Drone schools and technical colleges keep asking us for a bench trainer that shows how a camera gimbal answers to pulse width: a console with three pulse generators, steering a three-axis brushless gimbal with a real camera in it. The schools run the rigs themselves and pay for repairs, so their technician has to be able to swap a generator, a motor or a circuit board with hand tools and no soldering. Expect about 100 a year.

It gets 300 x 300 mm of bench, mains lead aside, and goes back in a cupboard with 420 mm between shelves. Keep it under 4 kg so that one student can carry it. It takes the usual 59 x 41 x 25 mm action camera, up to 85 g, with a 21 mm lens barrel. From straight ahead I want at least 80° of yaw each way and 20° of pitch and roll, at 50°/s. Each generator covers at least 1000 to 2000 µs, shows its value, and can be probed with the schools' 2 mm test leads. Leave 100 mm of clear air between the moving camera and the controls, for hands. Somebody will lean on it, so allow 100 N straight down above the gimbal. Some schools own gimbals with four M3 holes on a 45 mm square, and those should bolt on too. It runs on 230 V through an ordinary IEC lead, in dry classrooms, and must pass the yearly earth check.

Aim for €350 to build, parts and labour. We have the usual instrument-maker's shop: lathes, mills, saws, printers, a sheet-metal bay with welding, and an assembly bench. Moulders, foundries, spring makers, extruders, board assemblers, platers and coaters are all within a day's drive.

---

**What the classroom does to it**

1. **Load cases.** The stand is sized by the hand: 100 N down at the yaw axis. The motors are sized by an 85 g camera held off balance, and the console by the room for three generators, a supply and the foot of the stand.

**Where the gimbal hangs**

2. **Over the console, from one post behind it.** A separate stand would need its own foot under the gimbal, or 100 N would tip it, and a cable across the bench. A portal needs two posts and two mounts, and puts a leg on each side of the view. With one rear post the yaw axis lies 17.5 mm in front of the console's middle, well inside feet at ±109 and ±113.5 mm, so a downward push can't tip the rig.

3. **Height.** The pitch and roll axes are 288.6 mm above the bench and the knobs end at 122.3 mm. The camera's farthest corner swings about 52 mm from the roll axis, which leaves 114 mm for hands. Using the whole 420 mm would only lengthen the post and its sway.

**A console that carries the stand**

4. **Folded steel box, 250 x 259 x 102 mm.** A moulded box needs a tool: even €20,000 over five years is €40 a unit, and the stand would still need a metal mount. DC01 sheet of 1.21 mm needs no tool. Floor, front and rear are one folded piece, with side walls welded on. Rims 15 mm wide hold clinch nuts, so the lid is a flat blank.

5. **Post and arm of flat tube, 25.4 x 12.7 x 1.2 mm, S235.** The push acts 144 mm in front of the post's axis: 100 × 144 = 14.4 N·m. The post is weakest at its 12 mm cable hole, where about 200 mm³ of section modulus is left: 72 MPa against 235. Turned edge-on the tube would be stiffer, but its front would then have 7.9 mm of flat, too little for that hole. Post and arm together let the gimbal sink about 1.4 mm.

6. **The post stands in a slot in the rear wall.** It bolts into a channel of 1.9 mm steel, 97 mm high, welded to floor and wall. Two M5 screws 38 mm apart see at most 14,400 / 38 = 380 N. Steel sleeves inside the tube stop them crushing it. The slot cuts the rim, so a flat rib bridges the wall in front of the channel.

7. **Hanger plate, S355, 1.9 mm.** It carries the 45 mm hole square. At the arm's tip, 33 mm behind the load, the moment is 3.3 N·m. If only the tube's width carries it, that is 216 MPa, so ordinary mild steel would be too near its limit.

**Keeping the picture still**

8. **Four silicone balls between two 1.52 mm aluminium plates.** About 0.3 kg hangs on them, 75 g each against a rating of 100 g.

9. **Direct-drive motors, no gears.** Geared servos would add backlash, and the brief asks for brushless. Bought hobby motors with their own bearings serve the price. Held at 1 W, a motor gives its torque constant × √(1 W / resistance).

| Axis | Needed | Held at 1 W | Peak |
|---|---|---|---|
| Yaw | about 0.004 N·m to reach 60°/s in 0.1 s (0.25 kg at 40 mm) | 0.023 | 0.08 |
| Roll | 0.013 from the camera, less 0.008 from the pitch motor opposite | 0.019 | 0.06 |
| Pitch | 0.002 (85 g, 2 mm above the axis) | 0.019 | 0.06 |

The camera hangs from one side. Its weight, 37 mm from the pitch motor's nearer bearing, puts 31 N·mm into a 3 mm shaft, about 12 MPa. A second bearing beyond the camera would only add an arm and its mass.

10. **Balance and stops.** The camera's middle lies 15.4 mm left of the roll axis, with the pitch motor on the right as counterweight. An M3 screw in the yaw arm runs in an arc slot of the damped plate and stops yaw at ±100°; the controller finds its heading there at power-on. The screw is also a second catch, as one clip on the yaw motor's shaft carries all that hangs below. Should the clip let go, the screw's 5.7 mm head lands on the plate beside the 4 mm slot after 0.3 mm, with the shaft still in its bearings. The head passes 0.45 mm under the controller's pins, so that board is lacquered below. A pin in the roll arm stops pitch at about ±37°. The knobs command ±90° of yaw and ±25° of tilt.

11. **Arms and cradle milled from 6061 angle.** Castings need patterns that 100 a year won't repay. Folded sheet would leave the squareness of the motor faces to the bend. Angle stock already has the L. The arms' legs are 3 mm and the cradle's wall 2 mm, so M2 screws of stock length fill the motors' threads without bottoming.

**Three generators and clean wiring**

12. **Each generator is a module:** board, display, potentiometer and black aluminium face, held under the lid by four screws and one plug. Sockets for 2 mm plugs sit 58 mm to each side.

13. **Supply.** With all motors at peak the controller takes 2.75 A, or 33 W, so a bought 12 V 50 W supply with a 3 A fuse after it is enough. In use the rig takes about 7 W; the box sheds that with roughly 5 K of rise (0.17 m² at 8 W/m²K), so it has no vents. Inlet, supply and lid are earthed at studs, and the stand through its sleeves and screws.

14. **Leads.** The harness runs inside post and arm, whose 12 mm holes pass its plugs. A loop in the lid's loom lets the lid lie beside the tub with everything plugged in. At the gimbal's axes, ties hold each slack loop at both ends, so these wires don't bend at their crimps.

**Making, at 100 a year**

- Tub, walls, lid, channel, rib: laser-cut, folded where needed, powder coated.
- Post and arm: sawn, drilled in a jig, welded with the laser-cut hanger plate, powder coated.
- Damper plates, generator faces, lens plate: 5052, laser-cut, tumbled, black anodised.
- Yaw arm, roll arm, cradle: milled, tumbled, black anodised.
- Boards: from an assembler, the controller's underside lacquered.
- Bought: motors, balls, supply, inlet, switch, displays, potentiometers, knobs, sockets, feet, strap, camera, stop screw and pin.

**Assembly and service**

1. Weld and coat the tub and the stand.
2. Fit feet, supply, inlet, switch and power board.
3. Bolt in the post, draw the harness through, then fit split grommets and tube plug.
4. Build the lid, plug it in beside the tub, and close it.
5. Build the gimbal from the yaw arm to the cradle, then add damped plate, yaw stop screw, controller and leads.
6. Bolt up the top plate, button in the balls, plug in, strap in the camera.

A generator comes out from under the lid. The inner motors need the gimbal stripped from the cradle inwards. Spare motors are stocked with plugs crimped on.

**Check against the brief**

- Bench 300 x 300: met, about 255 x 266 mm over switch and post screws.
- Height 420: met, 370.5 mm over the bolt heads.
- Under 4 kg: met on paper. The plan was 3 kg; the pieces add up to about 3.5 (sheet 2.3, stand 0.35, supply 0.2, gimbal and camera 0.3, the rest 0.3). To be weighed.
- Camera size and 85 g: met. The cradle has 26.4 mm in front of its lip for the 25 mm, and is open at the left and above; the lens plate's hole is 21.4 mm for the 21 mm barrel; and the motors hold 85 g at 1 W, as tabled.
- Angles: met, ±90° and ±25°. With pitch and roll both well over, the camera's top edge passes about 2 mm from the yaw arm and the yaw motor, and its strap about 1.4 mm from the arm's front end; try this on the first unit.
- 50°/s: to be tested with the lead loops on; the controller is set for 60°/s.
- 1000 to 2000 µs, and its value on the four-digit display: to be tested.
- 2 mm test leads, 45 mm square, 230 V IEC inlet: met, with 2 mm bores, four 3.4 mm holes on the square and a C14 inlet. Dry classrooms ask for no seals.
- 100 mm for hands: met, 114 mm.
- 100 N: tube and hanger plate hold; the slotted rear wall is to be tested.
- Swaps without soldering: met. Generators, boards and motors are held by screws and joined by plugs; only cable ties and thread locker are renewed.
- Earth check: to be tested.
- €350: not costed; parts and labour have to be priced before release. Flat blanks, stock tube and angle, and bought motors serve it.

Weak spots: the balls have no second catch, and should they let go, the gimbal drops onto hands. Before release a second catch must bridge them, and this need is missed. Drawn tight, a cable tie round both plates would bridge the damping too, and glue doesn't hold a loose one on silicone. So it has to be worked out how a catch is fixed to the top plate and still leaves the damped plate free to swing. The model doesn't have this catch. Roll has no stop, so a forced camera can strike the yaw arm. With power off a 60 g camera hangs at an estimated 15° of roll, and one of 85 g much further over. So roll needs a stop between yaw arm and roll arm before release, past the commanded 25° but ahead of any strike; the model doesn't have it. The motors have no thermal sensor and rely on the 1 W limit. Should the controller fail, the yaw motor could stay at 12 V × 1 A = 12 W, which the 3 A fuse lets pass. So before release each motor needs a cut-out against burns that works without the program, and this need is missed. A cut-out in one of a motor's three leads would leave the other two live, so it belongs in the 12 V feed of each motor's driver. Its trip current has to be worked out: above the 0.08 A that a motor takes when held at 1 W, and below what makes the motor too hot to touch, which needs a heating trial. The model doesn't have these cut-outs.

design.py (build123d, millimetres) builds the pieces and their assembly, and ends with product, the parts list, where each made piece names the folder of its shop programs. Its other words: bodies: what moves as one, the first standing still; joins: how the copies of a body hold; joints: a tree, each at 0 in the pose drawn; holds_by: the pair that keeps a setting, or hand, or load; stops: copies that meet at the end of a range; cables: drawn only; order: each copy with the way it comes from, and how far; show: about six seconds of the product at work; in_place: wound, tied or threaded where it sits; yearly: how many are made in a year; spec: the ratings, loads, sizes and flows of such a product; drives: what moves each axis; tools: tool points with their payload. Part 1 of 3:

FILE: design.py
"""Drone gimbal training platform: a console with three pulse generators, and a three-axis brushless gimbal on a post."""
import math
from types import SimpleNamespace

from build123d import *


# ---------------------------------------------------------------- console
SHEET, PLATE, BEND_R = 1.21, 1.9, 1.2  # steel gauges, and the one inside bend radius
TUB_W, TUB_D, TUB_H = 250, 259, 102
RIM = 15  # return flange that carries the lid
CORNER_GAP = 0.2  # between the rims, filled by the corner welds
LID_INSET, LID_R = 1.5, 1
LID_SCREW_IN, LID_SCREW_X, LID_HOLE = 7.5, 107.5, 5  # the holes take up the scatter of the welded rims
COAT = 0.1  # room for the powder, a side
FOOT_D, FOOT_TIP_D, FOOT_H, FOOT_SEAT, FOOT_IN = 20, 17, 10, 2.8, 16
CLEAR = {2: 2.6, 3: 3.4, 5: 5.5}  # clearance holes
CLINCH = {3: (4.2, 6.3, 1.5), 4: (5.4, 7.9, 2), 5: (6.4, 8.7, 2)}  # self-clinching nuts: hole, body, height
LABEL_W, LABEL_H, LABEL_T, LABEL_DOWN = 158, 9, 0.1, 30
INLET_Y, SWITCH_Y, MAINS_Z = 5, -45, 60  # on the right wall
INLET_CUT, INLET_CUT_R, INLET_PITCH, INLET_T = (27.5, 32), 2, 40, 3  # IEC 60320 C14 with fuse drawer
SWITCH_CUT, SWITCH_TILT = (19.2, 13), 10
SUPPLY_XY, SUPPLY_SIZE, SUPPLY_PITCH = (61, 63.5), (99, 82, 30), 55
SUPPLY_STEP, TERMINAL_PITCH = 17, 9.5
SUPPLY_HOLE, SUPPLY_SCREW_IN = 3.7, 2  # its maker lets a screw enter no deeper
EARTH_XY, BOND_XY, LID_EARTH_XY = (95, -25), (40, -45), (-101, 25)  # studs for the inlet, for the leads to supply and lid, and on the lid
POWER_XY, POWER_LIFT = (-38, 0), 8
LOOM_X, LOOM_Y, LOOM_Z, LOOM_D = -90, (-50, 106), 62, 6  # the service loop to the lid: its plane, its turns, its middle run and its thickness
CLIP_Y, CLIP_W, CLIP_T, CLIP_REACH = 86, 10, 1.2, 11  # the P-clip that holds it under the lid

Z_FLOOR = FOOT_H + SHEET
Z_RIM = FOOT_H + TUB_H
Z_LID = Z_RIM + SHEET
FEET = [(sx * (TUB_W / 2 - FOOT_IN), sy * (TUB_D / 2 - FOOT_IN)) for sx in (-1, 1) for sy in (-1, 1)]
CORNER_SCREWS = [(sx * LID_SCREW_X, sy * (TUB_D / 2 - LID_SCREW_IN)) for sx in (-1, 1) for sy in (-1, 1)]
LID_SCREWS = CORNER_SCREWS + [(sx * (TUB_W / 2 - LID_SCREW_IN), 0) for sx in (-1, 1)]
SUPPLY_SCREWS = [(SUPPLY_XY[0], SUPPLY_XY[1] + s * SUPPLY_PITCH / 2) for s in (-1, 1)]

# ---------------------------------------------------------------- pulse generators: pitch, yaw, roll from back to front
GEN_MIDDLE_Y, GEN_PITCH = -15, 67
GEN_Y = [GEN_MIDDLE_Y + k * GEN_PITCH for k in (1, 0, -1)]
WINDOW = (75, 36)
GEN_HOLES = (63.5, 48)
FACE_SIZE, FACE_R = (80, 58), 3  # under the lid
GEN_GAP = 10  # face to board: the potentiometer's height
DISPLAY_XY, DISPLAY_SIZE, DISPLAY_PLAY = (-1, 5), (30, 14), 0.3
DISPLAY_H, DISPLAY_PINS = 7.3, (2.54, 10.16, 6, 2)
KNOB_XY, KNOB_D, KNOB_H, KNOB_LIFT = (27, 6.5), 11.5, 8, 2.3
POT_BUSH, POT_HOLE, POT_SHAFT, POT_FLAT, POT_LEN, POT_TURN = 7, 7.3, 6, 4.5, 10, 300  # M7 x 0.75 bush, 6 mm D shaft
POT_BUSH_L, POT_PIN_Y, POT_PIN, POT_PEG = 5, 7.5, 2.5, 9.6
TEST_X, TEST_D, TEST_NECK, TEST_HOLE, TEST_LEN, TEST_TAG = 58, 7, 5, 5.4, 7, 5  # sockets for 2 mm plugs

# ---------------------------------------------------------------- stand
TUBE_W, TUBE_H, TUBE_WALL, TUBE_R = 25.4, 12.7, 1.2, 2.4
POST_FRONT, POST_PLAY = 120, 0.5
POST_FOOT = 30
POST_BOLTS, POST_CABLE_Z, SLEEVE_D, SLEEVE_HOLE = (40, 78), 96, 8, 8.2
SADDLE_H, SADDLE_RELIEF = 97, 1.5
RIB_W, RIB_DEEP, RIB_END, RIB_Z = 200, 25, 8, 104.5
HARNESS_BACK, HARNESS_UP, HARNESS_D, HARNESS_WALL = 1, 2, 6, 0.4  # off the tubes' axes, and the sleeve over its three leads
GROMMET, GROMMET_LIP = (12, HARNESS_D, 16), 2  # hole, bore, flange; the holes pass the harness's plugs, and the bores grip its sleeve
Z_HANGER, YAW_Y = 366, -17.5
HANGER_W, HANGER_FRONT, HANGER_BACK, HANGER_R = 54, 27, 50, 1.5
ARM_TIP, ARM_CABLE = 33, 58  # behind the yaw axis
POST_Y = POST_FRONT + TUBE_H / 2
ARM_Z = Z_HANGER - PLATE - TUBE_H / 2

# ---------------------------------------------------------------- damping
ALU = 1.52  # aluminium gauge
BOLT_SQUARE, HANGER_SPACER = 45, 4
DECK, EAR_D, EAR_NECK, EAR_BLEND = 56, 15, 12, 2
TOP_WINDOW = 36
TONGUE, TONGUE_NECK, TONGUE_TIE_Y = (9, 17), (6, 3), 40  # on the damped plate's rear edge, for the tie of the moving leads
DAMPER_SQUARE, DAMPER_D, DAMPER_GAP, DAMPER_NECK, DAMPER_LIP = 65, 16.5, 16, 8, (12, 1.6)
CONTROLLER_LIFT = 4
Z_TOP_PLATE = Z_HANGER - PLATE - HANGER_SPACER - ALU  # undersides
Z_DAMPED_PLATE = Z_TOP_PLATE - DAMPER_GAP - ALU
Z_CONTROLLER = Z_DAMPED_PLATE + ALU + CONTROLLER_LIFT

# ---------------------------------------------------------------- bought motors: z runs from the base's face to the rotor's
YAW_MOTOR = SimpleNamespace(d=35, length=15, flange=3.5, bolts=27, boss=12, tube=11.5, shaft=4, bearing=9, stator=28, stack=5, tooth=2.5, vent=(10.5, 4.5))
TILT_MOTOR = SimpleNamespace(d=27.5, length=16, flange=3.2, bolts=22, boss=9.5, tube=9, shaft=3, bearing=7, stator=22, stack=6, tooth=2, vent=(9, 4))
SLOTS, POLES, AIR_GAP = 12, 14, 0.25
PILOT_H, BELL_GAP, RING_WALL, STACK_Z, SEAT_STEP = 1.5, 0.4, 0.9, 5.2, 0.6
CAP_T, CAP_RIM, CAP_HUB, CAP_PILOT, CAP_BOLTS, CAP_EDGE = 3.2, 1.4, 0.7, 6, 12, 0.8
LEAD_SLOT, LEAD_ROOT, YAW_LEAD = 4, 7.5, -30  # the yaw motor's leads point ahead of the stop screw's travel
PILOT_PLAY, SHAFT_PLAY = 0.06, 0.05  # on the diameter
LEAD_IN, RING_EDGE = 0.3, 0.2  # chamfers

# ---------------------------------------------------------------- gimbal links: x to the right, y to the rear, origin where yaw and roll axes cross
YAW_POSE, YAW_RANGE, TILT_RANGE = -34, 90, 25  # the ranges are the knobs'
ROLL_DROP, PITCH_Y = 37.5, -10
LEG, DISC_D = 3, 28
COUNTERBORE = (4.3, 1.1)  # for M2 screws with low heads
ROLL_FACE, PITCH_FACE = 22.5, 17.5  # the rotors' faces; there, the pitch motor balances the camera about the roll axis
ROLL_BASE, PITCH_BASE = ROLL_FACE + TILT_MOTOR.length, PITCH_FACE + TILT_MOTOR.length
YAW_ARM_W, INNER_R, YAW_CORNER_R = 22, 5, 7
PIN_D, PIN_HOLE = 3, 2.98  # stop pin ISO 2338, pressed into a reamed hole; the yaw stop is an M3 screw
YAW_STOP, YAW_PIN_R, YAW_SCREW_L, YAW_SLOT, YAW_CATCH = 100, 20.5, 25, 4, 0.3  # the screw runs in an arc slot of the damped plate, with its head this far above, to catch the gimbal
PITCH_PIN_L = 14  # it stands forward from the roll arm, in the plane of the cradle's wall
ROLL_ARM_H, KNEE_Y, KNEE_ANGLE, KNEE_R, ROLL_CORNER_R = 24, 5, 15, 8, 4
NECK, NECK_FLARE = 14, (21, 28)  # the leg beside the camera: its height, and where it widens, from the pitch axis
SCALLOP_X, SCALLOP_R, SCALLOP = 19, 7, 2.5
CAMERA, CAMERA_LEFT, CAMERA_FLOOR = (59.3, 24.6, 41), -45, -18.5
LENS_X, LENS_Z, LENS_D, LENS_OUT, LENS_STEP = -0.5, 7.5, 21, 5.4, (24, 1.1)
CRADLE_W, CRADLE_LEFT, CRADLE_T, CRADLE_R, CRADLE_LIP = 28, -44, 3.5, 2, (1.6, 2.5)
CRADLE_WALL, WALL_CORNER_R = 2, 1  # the wall's rear edge is straight to its top, and meets the stop pin either way
LIP_END = 4.5  # a cutter's width short of the wall
CRADLE_TIE_XY, TIE_HOLE, TIE_RECESS = (13, 7.5), 3.2, (10, 1)  # the sensor lead's tie lies in a recess under the camera
LENS_PLATE, LENS_PLATE_R, STRAP_SLOT, STRAP_SLOT_Z = (28, 39), 2, (21, 2.6), 15.3
STRAP_W, STRAP_T, STRAP_LAP = 20, 1, 30
SENSOR_XY, PIN_RELIEF = (-29, 5), 8.5  # under the cradle, with a hole for its header's pins
TIE_W, TIE_T, YAW_TIE_Z, ROLL_TIE_Y, WIRE = 2.5, 0.8, 27, 3.7, 1.7
Z_AXIS = Z_DAMPED_PLATE - YAW_MOTOR.length - ROLL_DROP
PITCH_PIN_X = PITCH_FACE - CRADLE_WALL / 2
PIN_TIP = (ROLL_FACE - PITCH_PIN_L - PITCH_Y, PIN_D / 2 - LEAD_IN)  # the edge that the cradle meets, from the pitch axis
PITCH_STOP = round(math.degrees(math.acos(CRADLE_W / 2 / math.hypot(*PIN_TIP)) - math.atan2(PIN_TIP[1], PIN_TIP[0])), 1)

# ---------------------------------------------------------------- boards; sockets: ways, x, y, angle (at 0 the mouth faces -y)
PH = SimpleNamespace(name="PH", amps=2, grams=0.05, pitch=2, ends=3.9, depth=6.25, behind=0.6, high=4.8, mouth=5.25, pin=0.5, hole=0.75)  # JST PH, side entry
XH = SimpleNamespace(name="XH", amps=3, grams=0.1, pitch=2.5, ends=4.9, depth=9.2, behind=2.3, high=6.1, mouth=6, pin=0.64, hole=1)  # JST XH, side entry
JST, PLUG_OUT = {2: XH, 3: PH, 4: PH}, 2  # by ways: the 12 V takes the larger series
CONTROLLER = SimpleNamespace(size=(50, 50), t=1.6, r=2.5, hole=3.2, holes=[(sx * BOLT_SQUARE / 2, sy * BOLT_SQUARE / 2) for sx in (-1, 1) for sy in (-1, 1)],
                             sockets={"power": (2, -18.5, -12.2, -90), "signals": (4, 18.5, 11, 90), "yaw": (3, 18.5, -2, 90),
                                      "roll": (3, -13.5, 18.5, 180), "pitch": (3, 0.5, 18.5, 180), "sensor": (4, 11, 18.5, 180)})
GENERATOR = SimpleNamespace(size=(76, 58), t=1.6, r=3, hole=3.2, holes=[(sx * GEN_HOLES[0] / 2, sy * GEN_HOLES[1] / 2) for sx in (-1, 1) for sy in (-1, 1)],
                            sockets={"out": (3, -31.5, 0, -90)})
POWER = SimpleNamespace(size=(70, 54), t=1.6, r=3, hole=3.2, holes=[(sx * 30, sy * 22) for sx in (-1, 1) for sy in (-1, 1)],
                        sockets={"in": (2, 26, 0, 90), "pitch": (3, -28.5, 11, -90), "yaw": (3, -28.5, 0, -90), "roll": (3, -28.5, -11, -90),
                                 "test": (4, -8, -20.5, 0), "gimbal": (2, 14, 18, 180), "signals": (4, -8, 20.5, 180)})
SENSOR = SimpleNamespace(size=(28, 16), t=1.2, r=1.5, hole=2.2, holes=[(-10.5, -4.5), (-10.5, 4.5)], sockets={"out": (4, 7.5, 0, 90)})

UP = (Align.CENTER, Align.CENTER, Align.MIN)
DOWN = (Align.CENTER, Align.CENTER, Align.MAX)


def square(pitch):
    return [(sx * pitch / 2, sy * pitch / 2) for sx in (-1, 1) for sy in (-1, 1)]


def bolt_circle(d, angle=0):
    """Four holes, on the diagonals of axes that are turned by angle."""
    c, s = math.cos(math.radians(angle)), math.sin(math.radians(angle))
    return [(x * c - y * s, x * s + y * c) for x, y in square(d / math.sqrt(2))]


def turned(*points):
    """A solid of revolution about z through (radius, z) points."""
    with BuildPart(mode=Mode.PRIVATE) as part:
        with BuildSketch(Plane.XZ):
            Polygon(*points, align=None)
        revolve(axis=Axis.Z)
    return part.part


def ring(outside, bore, thick):
    with BuildPart() as part:
        Cylinder(outside / 2, thick, align=UP)
        Cylinder(bore / 2, thick, align=UP, mode=Mode.SUBTRACT)
    return part.part


def plate(outline, thick):
    with BuildPart() as part:
        extrude(outline, amount=thick)
    return part.part


def corner(sketch, x, y):
    return sketch.vertices().sort_by_distance((x, y, 0))[0]


# ================================================================ console
SHOULDER = BEND_R + SHEET  # outside radius of the bends


def rim(span):
    """A wall's mitred return flange with its bend: the wall's outer face on y = 0, the inside toward +y."""
    half = span / 2 - SHOULDER - CORNER_GAP
    with BuildPart() as flange:
        with BuildSketch(Plane.YZ):
            with Locations((SHOULDER, TUB_H - SHOULDER)):
                Circle(SHOULDER)
                Circle(BEND_R, mode=Mode.SUBTRACT)
                Rectangle(SHOULDER, SHOULDER, align=(Align.MAX, Align.MIN), mode=Mode.INTERSECT)
        extrude(amount=half, both=True)
        with BuildSketch(Plane.XY.offset(TUB_H - SHEET)):
            Polygon((-half, SHOULDER), (half, SHOULDER), (half - RIM + SHOULDER, RIM), (RIM - SHOULDER - half, RIM), align=None)
        extrude(amount=SHEET)
    return flange.part


def tub_section(inset=0):
    """In y and z, up to where the rims' bends begin."""
    with BuildSketch() as section:
        with Locations((0, inset)):
            Rectangle(TUB_D - 2 * inset, TUB_H - SHOULDER - inset, align=(Align.CENTER, Align.MIN))
        fillet(section.vertices().group_by(Axis.Y)[0], SHOULDER - inset)
    return section.sketch


def make_tub():
    """Floor, front and rear in one; the side walls are welded on."""
    outside, inside, flange = tub_section(), tub_section(SHEET), rim(TUB_W)
    with BuildPart() as tub:
        with BuildSketch(Plane.YZ):
            add(outside)
            add(inside, mode=Mode.SUBTRACT)
        extrude(amount=TUB_W / 2 - SHEET, both=True)
        with Locations(Location((0, -TUB_D / 2, 0)), Location((0, TUB_D / 2, 0), 180)):
            add(flange)
        with BuildSketch():
            with Locations(*FEET):
                Circle(CLINCH[4][0] / 2)
            with Locations(*SUPPLY_SCREWS):
                Circle(SUPPLY_HOLE / 2)
            with Locations(POWER_XY), Locations(*POWER.holes):
                Circle(CLINCH[3][0] / 2)
        extrude(amount=SHEET, mode=Mode.SUBTRACT)
        with Locations(*[(x, y, TUB_H) for x, y in CORNER_SCREWS]):
            Cylinder(CLINCH[4][0] / 2, SHEET, align=DOWN, mode=Mode.SUBTRACT)
        with Locations((0, TUB_D / 2, POST_FOOT - POST_PLAY - FOOT_H)):  # the post lies in this slot
            Box(TUBE_W + 2 * POST_PLAY, 3 * RIM, TUB_H, align=UP, mode=Mode.SUBTRACT)
    return tub.part


def make_left_wall():
    """Its outer face on y = 0."""
    outline, flange = tub_section(), rim(TUB_D)
    with BuildPart() as wall:
        with BuildSketch(Plane.XZ):
            add(outline)
        extrude(amount=-SHEET)
        add(flange)
        with Locations((0, LID_SCREW_IN, TUB_H)):
            Cylinder(CLINCH[4][0] / 2, SHEET, align=DOWN, mode=Mode.SUBTRACT)
    return wall.part


def mains_cutouts():
    with BuildSketch() as cutouts:
        with Locations((INLET_Y, MAINS_Z - FOOT_H)):
            RectangleRounded(*(side + 2 * COAT for side in INLET_CUT), INLET_CUT_R)
            with GridLocations(INLET_PITCH, 0, 2, 1):
                Circle(CLINCH[3][0] / 2)
        with Locations((SWITCH_Y, MAINS_Z - FOOT_H)):
            Rectangle(*(side + 2 * COAT for side in SWITCH_CUT), rotation=90)
    return cutouts.sketch


def make_right_wall():
    plain, cutouts = make_left_wall(), mains_cutouts()
    with BuildPart() as wall:
        add(plain)
        with BuildSketch(Plane.XZ):
            add(cutouts)
        extrude(amount=-SHEET, mode=Mode.SUBTRACT)
    return wall.part


def lid_outline():
    with BuildSketch() as lid:
        RectangleRounded(TUB_W - 2 * LID_INSET, TUB_D - 2 * LID_INSET, LID_R)
        with Locations((0, POST_FRONT - POST_PLAY + TUBE_H / 2)):
            RectangleRounded(TUBE_W + 2 * POST_PLAY, TUBE_H, TUBE_R, mode=Mode.SUBTRACT)
        with Locations(*LID_SCREWS):
            Circle(LID_HOLE / 2, mode=Mode.SUBTRACT)
        with Locations(*[(0, y) for y in GEN_Y]):
            Rectangle(*WINDOW, mode=Mode.SUBTRACT)
            with Locations(*GENERATOR.holes):
                Circle(CLEAR[3] / 2, mode=Mode.SUBTRACT)
            with Locations((-TEST_X, 0), (TEST_X, 0)):
                Circle(TEST_HOLE / 2, mode=Mode.SUBTRACT)
    return lid.sketch


def make_lid():
    return plate(lid_outline(), SHEET)


SADDLE_INNER, SADDLE_DEEP = TUBE_W / 2 + POST_PLAY, TUB_D / 2 - SHEET - POST_FRONT


def saddle_holes():
    with BuildSketch() as holes:
        with Locations(*[(0, z - Z_FLOOR) for z in POST_BOLTS]):
            Circle(CLINCH[5][0] / 2)
        with Locations((0, POST_CABLE_Z - Z_FLOOR)):
            Circle(GROMMET[0] / 2)
    return holes.sketch


def make_post_saddle():
    """A channel that stands on the floor against the rear wall, in which the post is bolted"""
    outer, holes = SADDLE_INNER + PLATE, saddle_holes()
    with BuildPart() as saddle:
        with BuildSketch() as channel:
            Polygon((0, -PLATE), (outer, -PLATE), (outer, SADDLE_DEEP), (SADDLE_INNER, SADDLE_DEEP), (SADDLE_INNER, 0), (0, 0), align=None)
            fillet(corner(channel, SADDLE_INNER, 0), BEND_R)
            fillet(corner(channel, outer, -PLATE), BEND_R + PLATE)
            mirror(about=Plane.YZ)
        extrude(amount=SADDLE_H)
        chamfer(saddle.edges().filter_by(Axis.X).group_by(Axis.Z)[0].group_by(Axis.Y)[-1], SADDLE_RELIEF)  # clear of the tub's bend
        with BuildSketch(Plane.XZ):
            add(holes)
        extrude(amount=PLATE, mode=Mode.SUBTRACT)
    return saddle.part


def rib_outline():
    """Bridges the rear wall's slot, in front of the saddle; the wall lies on y = 0"""
    notch = SADDLE_INNER + PLATE + CORNER_GAP
    with BuildSketch() as rib:
        Polygon((0, -RIB_DEEP), (2 * notch, -RIB_DEEP), (RIB_W / 2, -RIB_END), (RIB_W / 2, 0), (notch, 0), (notch, -SADDLE_DEEP - PLATE), (0, -SADDLE_DEEP - PLATE), align=None)
        fillet(corner(rib, RIB_W / 2, -RIB_END), RIB_END / 2)
        mirror(about=Plane.YZ)
    return rib.sketch


def make_rear_rib():
    return plate(rib_outline(), SHEET)


def tube_section():
    with BuildSketch() as section:
        RectangleRounded(TUBE_W, TUBE_H, TUBE_R)
        RectangleRounded(TUBE_W - 2 * TUBE_WALL, TUBE_H - 2 * TUBE_WALL, TUBE_R - TUBE_WALL, mode=Mode.SUBTRACT)
    return section.sketch


POST_LENGTH = ARM_Z - POST_FOOT  # along the axes, to the middle of the mitre, which is open inside
ARM_LENGTH = POST_Y - YAW_Y - ARM_TIP


def make_post():
    section = tube_section()
    with BuildPart() as post:
        extrude(section, amount=POST_LENGTH + TUBE_H)
        split(bisect_by=Plane((0, 0, POST_LENGTH), z_dir=(0, -1, 1)), keep=Keep.BOTTOM)
        with BuildSketch(Plane.XZ):
            with Locations(*[(0, z - POST_FOOT) for z in POST_BOLTS]):
                Circle(CLEAR[5] / 2)
        extrude(amount=TUBE_H, both=True, mode=Mode.SUBTRACT)
        with BuildSketch(Plane.XZ):  # sleeves go in from behind, so that the bolts don't crush the tube
            with Locations(*[(0, z - POST_FOOT) for z in POST_BOLTS]):
                Circle(SLEEVE_HOLE / 2)
        extrude(amount=-TUBE_H, mode=Mode.SUBTRACT)
        with BuildSketch(Plane.XZ):  # the harness goes in at the front
            with Locations((0, POST_CABLE_Z - POST_FOOT)):
                Circle(GROMMET[0] / 2)
        extrude(amount=TUBE_H, mode=Mode.SUBTRACT)
    return post.part


def make_arm():
    section = tube_section()
    with BuildPart() as arm:
        with BuildSketch(Plane.XZ):
            add(section)
        extrude(amount=-ARM_LENGTH - TUBE_H)
        split(bisect_by=Plane((0, ARM_LENGTH, 0), z_dir=(0, 1, -1)), keep=Keep.BOTTOM)
        with Locations((0, ARM_CABLE - ARM_TIP, 0)):  # the harness comes out below
            Cylinder(GROMMET[0] / 2, TUBE_H, align=DOWN, mode=Mode.SUBTRACT)
    return arm.part


def hanger_outline():
    with BuildSketch() as hanger:
        with Locations((0, (HANGER_BACK - HANGER_FRONT) / 2)):
            RectangleRounded(HANGER_W, HANGER_BACK + HANGER_FRONT, HANGER_R)
        with Locations(*square(BOLT_SQUARE)):
            Circle(CLEAR[3] / 2, mode=Mode.SUBTRACT)
    return hanger.sketch


def make_hanger_plate():
    return plate(hanger_outline(), PLATE)


def face_outline():
    with BuildSketch() as face:
        RectangleRounded(*FACE_SIZE, FACE_R)
        with Locations(*GENERATOR.holes):
            Circle(CLEAR[3] / 2, mode=Mode.SUBTRACT)
        with Locations(DISPLAY_XY):
            Rectangle(*(side + 2 * DISPLAY_PLAY for side in DISPLAY_SIZE), mode=Mode.SUBTRACT)
        with Locations(KNOB_XY):
            Circle(POT_HOLE / 2, mode=Mode.SUBTRACT)
    return face.sketch


def make_generator_face():
    return plate(face_outline(), SHEET)


# ================================================================ boards
def socket_place(board, name):
    ways, x, y, angle = board.sockets[name]
    return Location((x, y, board.t), angle)


def bare_board(board, leads=()):
    """leads: (x, y, d) of the holes for parts other than the sockets."""
    with BuildPart() as part:
        with BuildSketch():
            RectangleRounded(*board.size, board.r)
            with Locations(*board.holes):
                Circle(board.hole / 2, mode=Mode.SUBTRACT)
            for ways, x, y, angle in board.sockets.values():
                with Locations(Location((x, y, 0), angle)), GridLocations(JST[ways].pitch, 0, ways, 1):
                    Circle(JST[ways].hole / 2, mode=Mode.SUBTRACT)
            for x, y, d in leads:
                with Locations((x, y)):
                    Circle(d / 2, mode=Mode.SUBTRACT)
        extrude(amount=board.t)
    return part.part


DISPLAY_LEADS = [(DISPLAY_XY[0] + side * (k - 2.5) * DISPLAY_PINS[0], DISPLAY_XY[1] - side * DISPLAY_PINS[1] / 2, 0.8) for side in (1, -1) for k in range(DISPLAY_PINS[2])]
POT_LEADS = [(KNOB_XY[0] + k * POT_PIN, KNOB_XY[1] - POT_PIN_Y, 1.1) for k in (-1, 0, 1)] + [(KNOB_XY[0] + s * POT_PEG / 2, KNOB_XY[1], 2.1) for s in (-1, 1)]


def make_generator_board():
    return bare_board(GENERATOR, DISPLAY_LEADS + POT_LEADS)


def make_power_board():
    return bare_board(POWER)


def make_controller_board():
    return bare_board(CONTROLLER)


def make_sensor_board():
    return bare_board(SENSOR)


# ================================================================ damper plates
def damper_deck():
    with BuildSketch() as deck:
        Rectangle(DECK, DECK)
        for angle in (45, -45):
            SlotCenterToCenter(DAMPER_SQUARE * math.sqrt(2), EAR_NECK, rotation=angle)
        with Locations(*square(DAMPER_SQUARE)):
            Circle(EAR_D / 2)
        fillet(deck.vertices().filter_by(lambda v: abs(max(abs(v.X), abs(v.Y)) - DECK / 2) < 0.01), 2 * EAR_BLEND)
        necks = [v for v in deck.vertices() if abs(math.dist((abs(v.X), abs(v.Y)), (DAMPER_SQUARE / 2, DAMPER_SQUARE / 2)) - EAR_D / 2) < 0.01 and abs(abs(abs(v.X) - abs(v.Y)) - EAR_NECK / math.sqrt(2)) < 0.01]
        fillet(necks, EAR_BLEND)
        with Locations(*square(DAMPER_SQUARE)):
            Circle(DAMPER_NECK / 2, mode=Mode.SUBTRACT)
    return deck.sketch


def top_plate_outline():
    deck = damper_deck()
    with BuildSketch() as top:
        add(deck)
        RectangleRounded(TOP_WINDOW, TOP_WINDOW, 5, mode=Mode.SUBTRACT)
        with Locations(*square(BOLT_SQUARE)):
            Circle(CLEAR[3] / 2, mode=Mode.SUBTRACT)
    return top.sketch


def make_top_plate():
    return plate(top_plate_outline(), ALU)


def damped_plate_outline():
    deck, (wide, long), (neck, notch) = damper_deck(), TONGUE, TONGUE_NECK
    half = YAW_STOP - math.degrees((YAW_SLOT - PIN_D) / 2 / YAW_PIN_R)
    with BuildSketch() as low:
        add(deck)
        with Locations((0, DECK / 2)):
            Rectangle(wide, long, align=(Align.CENTER, Align.MIN))
        fillet([corner(low, s * wide / 2, y) for s in (-1, 1) for y in (DECK / 2, DECK / 2 + long)], EAR_BLEND)
        with Locations((0, TONGUE_TIE_Y)), GridLocations(neck + notch, 0, 2, 1):
            RectangleRounded(notch, notch, 0.2, mode=Mode.SUBTRACT)
        Circle(YAW_MOTOR.boss / 2 + 0.1, mode=Mode.SUBTRACT)
        with Locations(*bolt_circle(YAW_MOTOR.bolts, YAW_LEAD)):
            Circle(CLEAR[2] / 2, mode=Mode.SUBTRACT)
        with BuildLine(mode=Mode.PRIVATE) as travel:  # its ends are the yaw stops
            CenterArc((0, 0), YAW_PIN_R, 90 - half, 2 * half)
        SlotArc(travel.edges()[0], YAW_SLOT, mode=Mode.SUBTRACT)
    return low.sketch


def make_damped_plate():
    outline = damped_plate_outline()
    with BuildPart() as low:
        extrude(outline, amount=ALU)
        with Locations(*CONTROLLER.holes):  # M3, for the controller's nylon screws
            Cylinder(3 / 2, ALU, align=UP, mode=Mode.SUBTRACT)
    return low.part


# ================================================================ bought: motors
def tube_top(m):
    return m.length - CAP_T - CAP_HUB


def motor_base(m):
    c, top, seat, pilot, bore = LEAD_IN, tube_top(m), m.tube / 2 + SEAT_STEP, (m.boss - PILOT_PLAY) / 2, (m.shaft + SHAFT_PLAY) / 2
    blank = turned((bore, c - PILOT_H), (m.bearing / 2, c - PILOT_H), (m.bearing / 2, -PILOT_H), (pilot - c, -PILOT_H), (pilot, c - PILOT_H), (pilot, 0), (m.d / 2 - c, 0), (m.d / 2, c),
                   (m.d / 2, m.flange - c), (m.d / 2 - c, m.flange), (seat, m.flange), (seat, STACK_Z), (m.tube / 2, STACK_Z), (m.tube / 2, top), (bore, top))
    with BuildPart() as base:
        add(blank)
        with BuildSketch():
            with Locations(*bolt_circle(m.bolts)):  # M2
                Circle(2 / 2)
            with PolarLocations(m.vent[0], 3, start_angle=90, angular_range=270):
                Circle(m.vent[1] / 2)
            with Locations((LEAD_ROOT + m.d / 2, 0)):  # the leads leave here
                SlotOverall(m.d, LEAD_SLOT)
        extrude(amount=m.flange, mode=Mode.SUBTRACT)
    return base.part


def motor_cap(m):
    c, r, under, spigot, pilot = LEAD_IN, m.shaft / 2, m.length - CAP_T, m.d / 2 - RING_WALL, (CAP_PILOT - PILOT_PLAY) / 2
    blank = turned((r, tube_top(m) + SHAFT_PLAY), (r + CAP_HUB, tube_top(m) + SHAFT_PLAY), (r + 2 * CAP_HUB, under), (spigot, under), (spigot, m.length - CAP_RIM), (m.d / 2, m.length - CAP_RIM),
                   (m.d / 2, m.length - CAP_EDGE), (m.d / 2 - CAP_EDGE, m.length), (pilot, m.length), (pilot, m.length + PILOT_H - c), (pilot - c, m.length + PILOT_H), (r, m.length + PILOT_H))
    with BuildPart() as cap:
        add(blank)
        with Locations(*[(x, y, m.length) for x, y in bolt_circle(CAP_BOLTS)]):  # M2
            Cylinder(2 / 2, CAP_T, align=DOWN, mode=Mode.SUBTRACT)
    return cap.part


def motor_shaft(m):
    r, c, clip, seat, high = m.shaft / 2, LEAD_IN, 0.6, LEAD_IN - PILOT_H - SHAFT_PLAY, m.length + PILOT_H
    low = seat - clip - 1
    return turned((0, low), (r - c, low), (r, low + c), (r, seat - clip), (r + 1.3, seat - clip), (r + 1.3, seat), (r, seat), (r, high - c), (r - c, high), (0, high))


def stator_core(m):
    """The laminated stack, with twelve T-shaped teeth."""
    with BuildPart() as core:
        with BuildSketch(Plane.XY.offset(STACK_Z)):
            Circle(m.stator / 2)
            Circle(m.stator / 2 - 0.8, mode=Mode.SUBTRACT)
            with PolarLocations(m.stator / 2, SLOTS, start_angle=180 / SLOTS):
                Rectangle(3, 1.4, mode=Mode.SUBTRACT)
            with PolarLocations(m.stator / 4, SLOTS):
                Rectangle(m.stator / 2 - 0.8, m.tooth)
            Circle(m.tube / 2 + 1.3)
            Circle(m.tube / 2, mode=Mode.SUBTRACT)
        extrude(amount=m.stack)
    return core.part


def stator_winding(m):
    """Twelve coils, their connecting ring, and the sleeved joint to the leads."""
    root, tip, over = m.tube / 2 + 1.5, m.stator / 2 - 1.1, 1.1
    fill = math.tan(math.radians(0.85 * 180 / SLOTS))
    with BuildPart() as coil:
        with BuildSketch(Plane.YZ.offset(root)):
            RectangleRounded(2 * root * fill, m.stack + 2 * over, 1)
        with BuildSketch(Plane.YZ.offset(tip - 0.2)):
            RectangleRounded(2 * (tip - 0.2) * fill, m.stack + 2 * over, 1)
        loft()
        Box(m.stator, m.tooth, m.stack, mode=Mode.SUBTRACT)
    with BuildPart() as winding:
        with Locations((0, 0, STACK_Z + m.stack / 2)), PolarLocations(0, SLOTS):
            add(coil.part)
        with BuildSketch(Plane.XY.offset(STACK_Z - over - 0.2)):
            Circle(root + 0.8)
            Circle(root - 0.4, mode=Mode.SUBTRACT)
        extrude(amount=0.9)
        with Locations((LEAD_ROOT + 1.9, 0, 0.6)):
            Box(2.2, 2.2, STACK_Z - over - 0.1, align=UP)
    return winding.part


def magnet_ring(m):
    """The steel flux ring with its fourteen bonded magnets."""
    with BuildPart() as rotor:
        with BuildSketch(Plane.XY.offset(STACK_Z - 0.5)):
            Circle(m.d / 2 - RING_WALL / 2)
            Circle(m.stator / 2 + AIR_GAP, mode=Mode.SUBTRACT)
            with PolarLocations(m.stator / 2, POLES):
                Rectangle(m.d - m.stator, 1, mode=Mode.SUBTRACT)
        extrude(amount=m.stack + 1)
        with BuildSketch(Plane.XY.offset(m.flange + BELL_GAP)):
            Circle(m.d / 2)
            Circle(m.d / 2 - RING_WALL, mode=Mode.SUBTRACT)
        extrude(amount=m.length - CAP_RIM - m.flange - BELL_GAP)
        chamfer(rotor.faces().sort_by(Axis.Z)[-1].inner_wires()[0].edges(), RING_EDGE)
    return rotor.part


# ================================================================ gimbal links
def motor_seat(pilot, bolts, sunk=False):
    """What is cut from a leg for a motor: z = 0 on the motor's face, the leg and the screws' heads above it."""
    r, c = pilot / 2, LEAD_IN
    bore = turned((0, 0), (r + c, 0), (r, c), (r, LEG), (0, LEG))
    with BuildPart(mode=Mode.PRIVATE) as seat:
        add(bore)
        with Locations(*bolt_circle(bolts)):
            Cylinder(CLEAR[2] / 2, LEG, align=UP)
            if sunk:
                with Locations((0, 0, LEG)):
                    Cylinder(COUNTERBORE[0] / 2, COUNTERBORE[1], align=DOWN)
    return seat.part


def keyhole(width, length):
    """A leg along +x that ends in the motor's disc about the origin."""
    with BuildSketch() as leg:
        Circle(DISC_D / 2)
        Rectangle(length, width, align=(Align.MIN, Align.CENTER))
        fillet(leg.vertices().filter_by(lambda v: 0 < v.X < DISC_D / 2), INNER_R)
    return leg.sketch


def round_end(width, length):
    """A leg along +x with a half-round end about the origin."""
    with BuildSketch() as leg:
        Circle(width / 2)
        Rectangle(length, width, align=(Align.MIN, Align.CENTER))
    return leg.sketch


YAW_SEAT = Plane((0, 0, ROLL_DROP), x_dir=(0, 1, 0), z_dir=(0, 0, -1))
ROLL_BASE_SEAT = Plane((0, ROLL_BASE, 0), x_dir=(0, 0, 1), z_dir=(0, 1, 0))
ROLL_SEAT = Plane((0, ROLL_FACE, 0), x_dir=(1, 0, 0), z_dir=(0, -1, 0))
PITCH_BASE_SEAT = Plane((PITCH_BASE, PITCH_Y, 0), x_dir=(0, 1, 0), z_dir=(1, 0, 0))
PITCH_SEAT = Plane((PITCH_FACE, 0, 0), x_dir=(0, 0, -1), z_dir=(-1, 0, 0))
LONG = 60  # longer than any leg


def yaw_arm_profile():
    """In y and z."""
    back, under = ROLL_BASE + LEG, ROLL_DROP - LEG
    with BuildSketch() as profile:
        Polygon((-YAW_ARM_W / 2 - 1, under), (ROLL_BASE, under), (ROLL_BASE, -DISC_D / 2 - 1), (back, -DISC_D / 2 - 1), (back, ROLL_DROP), (-YAW_ARM_W / 2 - 1, ROLL_DROP), align=None)
        fillet(corner(profile, ROLL_BASE, under), INNER_R)
        fillet(corner(profile, back, ROLL_DROP), YAW_CORNER_R)
    return profile.sketch


def make_yaw_arm():
    profile, upright, top = yaw_arm_profile(), keyhole(YAW_ARM_W, LONG), round_end(YAW_ARM_W, LONG)
    rotor_seat, base_seat = motor_seat(CAP_PILOT, CAP_BOLTS), motor_seat(TILT_MOTOR.boss, TILT_MOTOR.bolts, sunk=True)
    with BuildPart() as arm:
        with BuildSketch(Plane.YZ):
            add(profile)
        extrude(amount=DISC_D, both=True)
        with BuildSketch(ROLL_BASE_SEAT):
            add(upright)
        extrude(amount=LONG, both=True, mode=Mode.INTERSECT)
        with BuildSketch(YAW_SEAT):
            add(top)
            with Locations((ROLL_BASE - INNER_R, 0)):
                Rectangle(LONG, LONG, align=(Align.MIN, Align.CENTER))
        extrude(amount=LONG, both=True, mode=Mode.INTERSECT)
        with BuildSketch(YAW_SEAT):  # M3, for the stop screw
            with Locations((YAW_PIN_R, 0)):
                Circle(3 / 2)
        extrude(amount=LEG, mode=Mode.SUBTRACT)
        with Locations(YAW_SEAT):
            add(rotor_seat, mode=Mode.SUBTRACT)
        with Locations(ROLL_BASE_SEAT):
            add(base_seat, mode=Mode.SUBTRACT)
    return arm.part


def roll_arm_profile():
    """In x and y: the leg behind the camera, the crank, and the leg beside it."""
    slope, side, front = math.tan(math.radians(KNEE_ANGLE)), PITCH_BASE + LEG, ROLL_FACE - LEG
    knee = KNEE_Y - LEG * math.tan(math.radians(KNEE_ANGLE / 2))
    inside, outside = (PITCH_BASE - (front - knee) * slope, front), (side - (ROLL_FACE - KNEE_Y) * slope, ROLL_FACE)
    left, tip = -ROLL_ARM_H / 2 - 1, PITCH_Y - DISC_D / 2 - 1
    with BuildSketch() as profile:
        Polygon((left, front), inside, (PITCH_BASE, knee), (PITCH_BASE, tip), (side, tip), (side, KNEE_Y), outside, (left, ROLL_FACE), align=None)
        fillet(corner(profile, *inside), INNER_R)
        fillet(corner(profile, *outside), ROLL_CORNER_R)
        fillet(corner(profile, PITCH_BASE, knee), KNEE_R)
        fillet(corner(profile, side, KNEE_Y), KNEE_R + LEG)
    return profile.sketch


def roll_leg_outline(length):
    blank = round_end(ROLL_ARM_H, length)
    with BuildSketch() as leg:
        add(blank)
        with Locations(*[(SCALLOP_X, s * (ROLL_ARM_H / 2 + SCALLOP_R - SCALLOP)) for s in (-1, 1)]):
            Circle(SCALLOP_R, mode=Mode.SUBTRACT)
        fillet(leg.vertices().filter_by(lambda v: 1 < abs(v.X - SCALLOP_X) < SCALLOP_R), SCALLOP)
    return leg.sketch


def side_leg_outline():
    neck, (start, end), low, high = keyhole(NECK, LONG), NECK_FLARE, NECK / 2, ROLL_ARM_H / 2
    with BuildSketch() as leg:
        add(neck)
        Polygon((start, -low), (end, -high), (LONG, -high), (LONG, high), (end, high), (start, low), align=None)
        fillet([corner(leg, x, s * z) for x, z in ((start, low), (end, high)) for s in (-1, 1)], INNER_R)
    return leg.sketch


def make_roll_arm():
    profile, side, rear = roll_arm_profile(), side_leg_outline(), roll_leg_outline(LONG)
    rotor_seat, base_seat = motor_seat(CAP_PILOT, CAP_BOLTS), motor_seat(TILT_MOTOR.boss, TILT_MOTOR.bolts, sunk=True)
    with BuildPart() as arm:
        extrude(profile, amount=DISC_D, both=True)
        with BuildSketch(PITCH_BASE_SEAT):
            add(side)
        extrude(amount=LONG, both=True, mode=Mode.INTERSECT)
        with BuildSketch(ROLL_SEAT):
            add(rear)
            with Locations((SCALLOP_X + SCALLOP_R + 1, 0)):
                Rectangle(LONG, LONG, align=(Align.MIN, Align.CENTER))
        extrude(amount=LONG, both=True, mode=Mode.INTERSECT)
        with BuildSketch(ROLL_SEAT):  # for the stop pin
            with Locations((PITCH_PIN_X, 0)):
                Circle(PIN_HOLE / 2)
        extrude(amount=LEG, mode=Mode.SUBTRACT)
        with Locations(ROLL_SEAT):
            add(rotor_seat, mode=Mode.SUBTRACT)
        with Locations(PITCH_BASE_SEAT):
            add(base_seat, mode=Mode.SUBTRACT)
    return arm.part


SENSOR_SCREWS = [(SENSOR_XY[0] + x, SENSOR_XY[1] - y) for x, y in SENSOR.holes]
SENSOR_PINS = (SENSOR_XY[0] + SENSOR.sockets["out"][1], SENSOR_XY[1])


def cradle_outline():
    with BuildSketch() as floor:
        with Locations((CRADLE_LEFT, 0)):
            Rectangle(PITCH_FACE - CRADLE_LEFT, CRADLE_W, align=(Align.MIN, Align.CENTER))
        fillet(floor.vertices().group_by(Axis.X)[0], CRADLE_R)
    return floor.sketch


def wall_outline(length):
    """A leg along +x, half round in front and square behind."""
    leg = round_end(CRADLE_W, length)
    with BuildSketch() as wall:
        add(leg)
        Rectangle(CRADLE_W / 2, CRADLE_W / 2, align=(Align.MAX, Align.MAX))
        fillet(corner(wall, -CRADLE_W / 2, -CRADLE_W / 2), WALL_CORNER_R)
    return wall.sketch


RECESS_X = PITCH_FACE - CRADLE_WALL - TIE_RECESS[0] / 2


def tie_recess():
    with BuildSketch() as recess:
        with Locations((RECESS_X, CRADLE_TIE_XY[1] + LONG / 2)):
            SlotCenterToCenter(LONG, TIE_RECESS[0], rotation=90)
    return recess.sketch


def lip_outline():
    floor = cradle_outline()
    with BuildSketch() as lip:
        add(floor)
        with Locations((LIP_END, CRADLE_W / 2 - CRADLE_LIP[0])):
            Rectangle(2 * LONG, LONG, align=(Align.MAX, Align.MIN), mode=Mode.INTERSECT)
    return lip.sketch


def make_cradle():
    """Origin on the pitch axis."""
    outline, lip, recess, wall, seat = cradle_outline(), lip_outline(), tie_recess(), wall_outline(-CAMERA_FLOOR), motor_seat(CAP_PILOT, CAP_BOLTS)
    with BuildPart() as cradle:
        with BuildSketch(Plane.XY.offset(CAMERA_FLOOR - CRADLE_T)):
            add(outline)
            with Locations(*SENSOR_SCREWS):  # M2
                Circle(2 / 2, mode=Mode.SUBTRACT)
            with Locations(SENSOR_PINS):
                Circle(PIN_RELIEF / 2, mode=Mode.SUBTRACT)
            with Locations(CRADLE_TIE_XY):
                Circle(TIE_HOLE / 2, mode=Mode.SUBTRACT)
        extrude(amount=CRADLE_T)
        with BuildSketch(Plane.XY.offset(CAMERA_FLOOR)):
            add(recess)
        extrude(amount=-TIE_RECESS[1], mode=Mode.SUBTRACT)
        with BuildSketch(Plane.XY.offset(CAMERA_FLOOR)):  # the camera's back lies on this lip
            add(lip)
        extrude(amount=CRADLE_LIP[1])
        with BuildSketch(PITCH_SEAT):
            add(wall)
        extrude(amount=CRADLE_WALL)
        with Locations(PITCH_SEAT):
            add(seat, mode=Mode.SUBTRACT)
    return cradle.part


def lens_plate_outline():
    with BuildSketch() as frame:
        RectangleRounded(*LENS_PLATE, LENS_PLATE_R)
        Circle(LENS_D / 2 + 0.2, mode=Mode.SUBTRACT)
        with GridLocations(0, 2 * STRAP_SLOT_Z, 1, 2):
            RectangleRounded(*STRAP_SLOT, 0.5, mode=Mode.SUBTRACT)
    return frame.sketch


def make_lens_plate():
    return plate(lens_plate_outline(), ALU)


# ================================================================ bought: gimbal
def make_damper():
    """A hollow rubber ball with a neck and a lip at each end; z = 0 midway between the plates."""
    half, neck, (lip, thick), shoulder, bore = DAMPER_GAP / 2, DAMPER_NECK / 2, DAMPER_LIP, 5.8, 2.3
    with BuildPart() as damper:
        with BuildSketch(Plane.XZ) as section:
            with BuildLine():
                ThreePointArc((shoulder, -half), (DAMPER_D / 2, 0), (shoulder, half))
                ThreePointArc((bore + 2, 1.4 - half), (DAMPER_D / 2 - 1.4, 0), (bore + 2, half - 1.4))
                for s in (-1, 1):
                    Polyline(*[(r, s * z) for r, z in ((shoulder, half), (neck, half), (neck, half + ALU), (lip / 2, half + ALU), (lip / 2, half + ALU + thick),
                                                       (bore, half + ALU + thick), (bore, half - 1.4), (bore + 2, half - 1.4))])
            make_face()
            fillet([corner(section, lip / 2, s * (half + ALU + thick)) for s in (-1, 1)], 1)
        revolve(axis=Axis.Z)
    return damper.part


CAMERA_X, CAMERA_TOP, CAMERA_FRONT = CAMERA_LEFT + CAMERA[0] / 2, CAMERA_FLOOR + CAMERA[2], -CAMERA[1] / 2
LENS_FACE = Plane((LENS_X, CAMERA_FRONT, LENS_Z), x_dir=(1, 0, 0), z_dir=(0, -1, 0))
SCREEN, GLASS_D = (42, 31, 0.6), 10


def make_camera_body():
    wide, deep, high = CAMERA
    middle = (CAMERA_X, 0, CAMERA_FLOOR + high / 2)
    r, (step, rise) = LENS_D / 2, LENS_STEP
    barrel = turned((GLASS_D / 2, 0), (step / 2, 0), (step / 2, rise), (r, rise), (r, LENS_OUT - 0.8), (r - 0.8, LENS_OUT), (r - 2.4, LENS_OUT), (r - 2.4, LENS_OUT - 0.6),
                    (r - 3.6, LENS_OUT - 0.6), (GLASS_D / 2, LENS_OUT - 2))
    with BuildPart() as body:
        with Locations(middle):
            Box(wide, deep, high)
        fillet(body.edges().filter_by(Axis.Y), 2)
        fillet(body.edges().group_by(Axis.Y)[0] + body.edges().group_by(Axis.Y)[-1], 1)
        with BuildSketch(*[Plane.XZ.offset(s * (deep / 2 - 3)) for s in (-1, 1)]):  # seams of the front and back covers
            with Locations((middle[0], middle[2])):
                Rectangle(wide + 2, high + 2)
                RectangleRounded(wide - 0.6, high - 0.6, 1.7, mode=Mode.SUBTRACT)
        extrude(amount=0.2, both=True, mode=Mode.SUBTRACT)
        with BuildSketch(*[Plane.YZ.offset(middle[0] + s * wide / 2) for s in (-1, 1)]):  # grip dimples on both flanks
            with Locations((0, middle[2])), HexLocations(1.1, 8, 16):
                Circle(0.7)
        extrude(amount=0.3, both=True, mode=Mode.SUBTRACT)
        with Locations(LENS_FACE):
            add(barrel)
        with BuildSketch(LENS_FACE):  # mode button
            with Locations((CAMERA_LEFT + 13 - LENS_X, 1.5)):
                Circle(5)
                Circle(4.4, mode=Mode.SUBTRACT)
        extrude(amount=-0.6, mode=Mode.SUBTRACT)
        with BuildSketch(Plane.XY.offset(CAMERA_TOP)):  # shutter button and status window
            with Locations((CAMERA_LEFT + 22, -2)):
                Circle(4)
                Circle(3.4, mode=Mode.SUBTRACT)
            with Locations((CAMERA_LEFT + 12, 3)):
                RectangleRounded(10, 8, 1)
        extrude(amount=-0.6, mode=Mode.SUBTRACT)
        with Locations((middle[0], deep / 2, middle[2])):
            Box(SCREEN[0], 2 * SCREEN[2], SCREEN[1], mode=Mode.SUBTRACT)
    return body.part


def make_camera_lens():
    with BuildPart() as lens:
        with BuildSketch(Plane.XZ):
            with BuildLine():
                Polyline((0, LENS_OUT - 0.5), (0, 0), (GLASS_D / 2, 0), (GLASS_D / 2, LENS_OUT - 2))
                TangentArc((0, LENS_OUT - 0.5), (GLASS_D / 2, LENS_OUT - 2), tangent=(1, 0))
            make_face()
        revolve(axis=Axis.Z)
    return lens.part


def make_camera_screen():
    with BuildPart() as screen:
        with Locations((CAMERA_X, CAMERA[1] / 2 - SCREEN[2] / 2, CAMERA_FLOOR + CAMERA[2] / 2)):
            Box(SCREEN[0], SCREEN[2], SCREEN[1])
    return screen.part


def make_strap():
    """Sewn in an eye round the lens plate's lower bar; from there under the cradle and over the camera, round the upper bar, and back onto itself."""
    h, layer = STRAP_T / 2, 0.9 * STRAP_T
    behind, before = CAMERA_FRONT - LENS_STEP[1] + h, CAMERA_FRONT - LENS_STEP[1] - ALU - h
    bar, eye = LENS_PLATE[1] / 2 + h, STRAP_SLOT_Z + STRAP_SLOT[1] / 2 - h
    top, under, back, lip = CAMERA_TOP + h, CAMERA_FLOOR - CRADLE_T - h, CAMERA[1] / 2 + h, CRADLE_W / 2 + h
    seam = LENS_Z - bar - 2
    sewn = [(STRAP_LAP - (seam - under) - lip, under), (-lip, under), (-lip, seam), (behind, LENS_Z - bar), (behind, LENS_Z - eye), (before, LENS_Z - eye)]
    girth = [(before, under - layer), (STRAP_LAP - (seam - under) - lip, under - layer), (lip - 2, under), (lip, under), (lip, CAMERA_FLOOR + CRADLE_LIP[1]), (back, CAMERA_FLOOR + 12), (back, top), (CAMERA_FRONT, top)]
    closed = [(behind, LENS_Z + eye), (before, LENS_Z + eye), (before, LENS_Z + bar), (behind, LENS_Z + bar), (4, top + layer), (back + layer, top + layer), (back + layer, top + back - 4 - STRAP_LAP)]
    path = sewn + girth + closed
    with BuildPart() as strap:
        with BuildSketch(Plane.YZ):
            for (y0, z0), (y1, z1) in zip(path, path[1:]):
                with Locations(((y0 + y1) / 2, (z0 + z1) / 2)):
                    SlotCenterToCenter(math.dist((y0, z0), (y1, z1)), STRAP_T, rotation=math.degrees(math.atan2(z1 - z0, y1 - y0)))
        extrude(amount=STRAP_W / 2, both=True)
    return strap.part


def cable_tie(inside, head):
    """Drawn tight round the outline of what it holds."""
    with BuildPart() as tie:
        with BuildSketch():
            room = Polygon(*inside, align=None)
            offset(amount=TIE_T)
            with Locations(head):
                RectangleRounded(3.4, 3.4, 0.6)
                Rectangle(1.4, 1.4, mode=Mode.SUBTRACT)  # the pawl's window
            add(room, mode=Mode.SUBTRACT)
        extrude(amount=TIE_W / 2, both=True)
    return tie.part


LANE_X = -YAW_ARM_W / 2 - WIRE / 2 - 0.1
LANES = [ROLL_BASE + LEG - 0.8 - WIRE / 2 - k * (WIRE + 0.1) for k in (2, 1, 0)]


def make_yaw_tie():
    w, left, front, back = YAW_ARM_W / 2, LANE_X - WIRE / 2 - 0.1, LANES[0] - WIRE / 2 - 0.1, ROLL_BASE + LEG
    return cable_tie([(w, ROLL_BASE), (w, back), (left, back), (left, front), (-w, front)], (0, back + 1.7))


def make_roll_tie():
    h, out = NECK / 2, WIRE + 0.2
    return cable_tie([(0, -h), (out, -1), (out, 1), (0, h), (-LEG, h), (-LEG - out, 1), (-LEG - out, -1), (-LEG, -h)], (-LEG / 2, -h - 1.7))


def make_plate_tie():
    """Round the damped plate's tongue and the three leads on it"""
    w, high = TONGUE_NECK[0] / 2, ALU + WIRE + 0.1
    return cable_tie([(w, 0), (w, high), (-w, high), (-w, 0)], (0, -1.7))


def make_cradle_tie():
    """Through the cradle's floor and round its rear edge, in y and z, with the sensor's lead below"""
    front, back, top, under = CRADLE_TIE_XY[1] + TIE_HOLE / 4 + 0.1, CRADLE_W / 2, CAMERA_FLOOR - TIE_RECESS[1], CAMERA_FLOOR - CRADLE_T
    return cable_tie([(front, top), (front, under - WIRE - 0.1), (front + WIRE + 0.1, under - WIRE - 0.1), (back, under), (back, top)], (front - 1.7, under - 2))


def bundle_tie(wide, high):
    """Round wires only"""
    return cable_tie([(sx * wide / 2, sy * high / 2) for sx, sy in ((1, -1), (1, 1), (-1, 1), (-1, -1))], (wide / 2 + 1.7, 0))

# ================================================================ bought: electrics
def jst_header(ways):
    s = JST[ways]
    wide = s.pitch * (ways - 1) + s.ends
    with BuildPart() as socket:
        with Locations((0, (s.behind - s.depth) / 2, 0)):
            Box(wide, s.depth + s.behind, s.high, align=UP)
        with Locations((0, -s.depth, 0.5)):
            Box(wide - 1, 2 * s.mouth, s.high - 1, align=UP, mode=Mode.SUBTRACT)
            Box(wide - 4, 2 * (s.mouth - 1), s.high, align=UP, mode=Mode.SUBTRACT)  # keyway
        with GridLocations(s.pitch, 0, ways, 1):
            Box(s.pin, s.pin, 3.2, align=DOWN)
    return socket.part


def jst_plug(ways):
    s, outward = JST[ways], (Align.CENTER, Align.MAX, Align.MIN)
    wide = s.pitch * (ways - 1) + s.ends
    with BuildPart() as plug:
        with Locations((0, s.mouth - s.depth, 0.52)):
            Box(wide - 1.04, s.mouth, s.high - 1.04, align=outward)
        with Locations((0, s.mouth - 1.1 - s.depth, 1)):  # key
            Box(wide - 4.1, s.mouth - 1.1, s.high - 1, align=outward)
        with Locations((0, -s.depth, 0.3)):
            Box(wide, PLUG_OUT, s.high - 0.3, align=outward)
    return plug.part


def make_display():
    """Four seven-segment digits, soldered in on their pins at the face's height; z = 0 on the board."""
    pitch, across, high = DISPLAY_SIZE[0] / 4, 4, 4.2
    with BuildPart() as display:
        with Locations((0, 0, GEN_GAP)):
            Box(*DISPLAY_SIZE, DISPLAY_H, align=DOWN)
        with BuildSketch(Plane.XY.offset(GEN_GAP)):
            with GridLocations(pitch, 0, 4, 1):
                with GridLocations(0, high, 1, 3):
                    Rectangle(across - 1.2, 0.9)
                with GridLocations(across, high, 2, 2):
                    Rectangle(0.9, high - 1.2)
        extrude(amount=-0.2, mode=Mode.SUBTRACT)
        with Locations((0, 0, -3)), GridLocations(*DISPLAY_PINS):
            Box(0.5, 0.5, GEN_GAP - DISPLAY_H + 3, align=UP)
    return display.part


def make_pot_body():
    with BuildPart() as body:
        with Locations((0, -0.3, 0)):
            Box(9.5, 10.6, GEN_GAP, align=UP)
        fillet(body.edges().filter_by(Axis.Z), 0.8)
        with Locations((0, -POT_PIN_Y / 2 - 1.8, GEN_GAP / 2)):  # the track's board, with the pins riveted on
            Box(8.5, POT_PIN_Y - 3, 1.6)
        with Locations((0, -POT_PIN_Y, -3)), GridLocations(POT_PIN, 0, 3, 1):
            Box(0.9, 0.5, GEN_GAP / 2 + 3, align=UP)
        with Locations((0, 0, -3)), GridLocations(POT_PEG, 0, 2, 1):  # holding lugs
            Box(0.8, 1.8, GEN_GAP + 3, align=UP)
        with Locations((0, 0, GEN_GAP)):
            Cylinder(POT_BUSH / 2, POT_BUSH_L, align=UP)
        with Locations((0, 0, GEN_GAP - 2)):
            Cylinder(POT_SHAFT / 2 + 0.04, POT_LEN, align=UP, mode=Mode.SUBTRACT)
    return body.part


def make_pot_shaft():
    with BuildPart() as shaft:
        with Locations((0, 0, GEN_GAP - 2)):
            Cylinder(POT_SHAFT / 2, POT_LEN + 2, align=UP)
        chamfer(shaft.edges().sort_by(Axis.Z)[-1], 0.5)
        with Locations((0, POT_FLAT, GEN_GAP + POT_LEN)):
            Box(POT_SHAFT, POT_SHAFT, POT_LEN - POT_BUSH_L, align=DOWN, mode=Mode.SUBTRACT)
    return shaft.part


def make_knob():
    """z = 0 at its lower edge."""
    with BuildPart() as knob:
        Cylinder(KNOB_D / 2, KNOB_H, align=UP)
        fillet(knob.edges().sort_by(Axis.Z)[-1], 1)
        with BuildSketch(Plane.XY.offset(1.5)):
            with PolarLocations(KNOB_D / 2 + 0.25, 16):
                Circle(0.6)
        extrude(amount=KNOB_H, mode=Mode.SUBTRACT)
        with Locations((0, 0, KNOB_H)):
            Cylinder(KNOB_D / 2 - 2, 0.3, align=DOWN, mode=Mode.SUBTRACT)
        Cylinder(POT_BUSH / 2 + 0.4, 1.8, align=UP, mode=Mode.SUBTRACT)
        with BuildSketch():
            Circle(POT_SHAFT / 2)
            with Locations((0, POT_FLAT)):
                Rectangle(POT_SHAFT, POT_SHAFT, mode=Mode.SUBTRACT)
        extrude(amount=POT_LEN - SHEET - KNOB_LIFT, mode=Mode.SUBTRACT)
    return knob.part


def make_test_socket():
    """z = 0 on the lid."""
    return turned((1.6, -TEST_LEN), (TEST_NECK / 2, -TEST_LEN), (TEST_NECK / 2, 0), (TEST_D / 2, 0), (TEST_D / 2, 0.8), (TEST_D / 2 - 0.7, 1.5), (1.6, 1.5))


def make_test_contact():
    with BuildPart() as contact:
        with Locations((0, 0, -TEST_LEN)):
            Cylinder(1.6, TEST_LEN + 1.2, align=UP)
            Box(2.2, 0.5, TEST_TAG, align=DOWN)
        with Locations((0, 0, 1 - TEST_LEN)):
            Cylinder(1, TEST_LEN + 1, align=UP, mode=Mode.SUBTRACT)
    return contact.part


INLET_TABS, INLET_BEHIND, INLET_TAB_L = {"live": (7, 3), "neutral": (-7, 3), "earth": (0, 7)}, 24, 8


def make_inlet():
    """z = 0 on the wall's outside."""
    floor = INLET_T - 16.5
    with BuildPart() as inlet:
        with BuildSketch():
            RectangleRounded(31, 36, 2)
            with GridLocations(INLET_PITCH, 0, 2, 1):
                Circle(5)
            make_hull()
        extrude(amount=INLET_T)
        with BuildSketch():
            RectangleRounded(INLET_CUT[0] - 0.4, INLET_CUT[1] - 0.4, INLET_CUT_R + 0.3)
        extrude(amount=-INLET_BEHIND)
        with BuildSketch(Plane.XY.offset(INLET_T)):
            with Locations((0, 5)):
                Polygon((-12.3, -8.3), (12.3, -8.3), (12.3, 3.3), (7.3, 8.3), (-7.3, 8.3), (-12.3, 3.3), align=None)
        extrude(amount=-16.5, mode=Mode.SUBTRACT)
        with Locations(*[(x, y, floor - 0.5) for x, y in INLET_TABS.values()]):
            Box(2, 4, 15.5, align=UP)
        with Locations(*[(x, y, -INLET_BEHIND) for x, y in INLET_TABS.values()]):
            Box(0.8, 4.8, 2 * INLET_TAB_L)
        with Locations((0, 0, INLET_T)), GridLocations(INLET_PITCH, 0, 2, 1):
            CounterSinkHole(CLEAR[3] / 2, 3.36, counter_sink_angle=90)
        with BuildSketch(Plane.XY.offset(INLET_T)):  # the fuse drawer
            with Locations((0, -10.2)):
                Rectangle(24, 8)
                Rectangle(23, 7, mode=Mode.SUBTRACT)
            with Locations((0, -7.2)):
                Rectangle(7, 2)
        extrude(amount=-1.5, mode=Mode.SUBTRACT)
    return inlet.part


SWITCH_TABS, SWITCH_BEHIND, SWITCH_TAB_L = {"lamp": -7, "load": 0, "line": 7}, 12.5, 7.5


def make_switch_housing():
    """z = 0 on the wall's outside."""
    long, wide = SWITCH_CUT
    with BuildPart() as housing:
        Box(21, 15, 2, align=UP)
        fillet(housing.edges().filter_by(Axis.Z), 1)
        chamfer(housing.faces().sort_by(Axis.Z)[-1].edges(), 0.5)
        Box(long - 0.3, wide - 0.3, SWITCH_BEHIND, align=DOWN)
        with BuildSketch(Plane.XZ):  # snap wedges
            Polygon((long / 2 - 0.2, -0.8), (long / 2 + 0.1, -0.8), (long / 2 + 0.6, -3), (long / 2 - 0.2, -0.65 * SWITCH_BEHIND), align=None)
            mirror(about=Plane.YZ)
        extrude(amount=0.22 * wide, both=True)
        with Locations((0, 0, -4.6)):  # well for the rocker
            Box(long - 2.3, wide - 1.7, 10, align=UP, mode=Mode.SUBTRACT)
        with Locations(Location((0, 0, 1), (90, 0, 0))):
            Cylinder(0.65, wide - 0.8, mode=Mode.SUBTRACT)
        with Locations(*[(x, 0, -SWITCH_BEHIND) for x in SWITCH_TABS.values()]):
            Box(0.8, 4.8, SWITCH_TAB_L, align=DOWN)
            with Locations(Location((0, 0, -0.6 * SWITCH_TAB_L), (0, 90, 0))):
                Cylinder(4.8 / 7, 2, mode=Mode.SUBTRACT)
    return housing.part
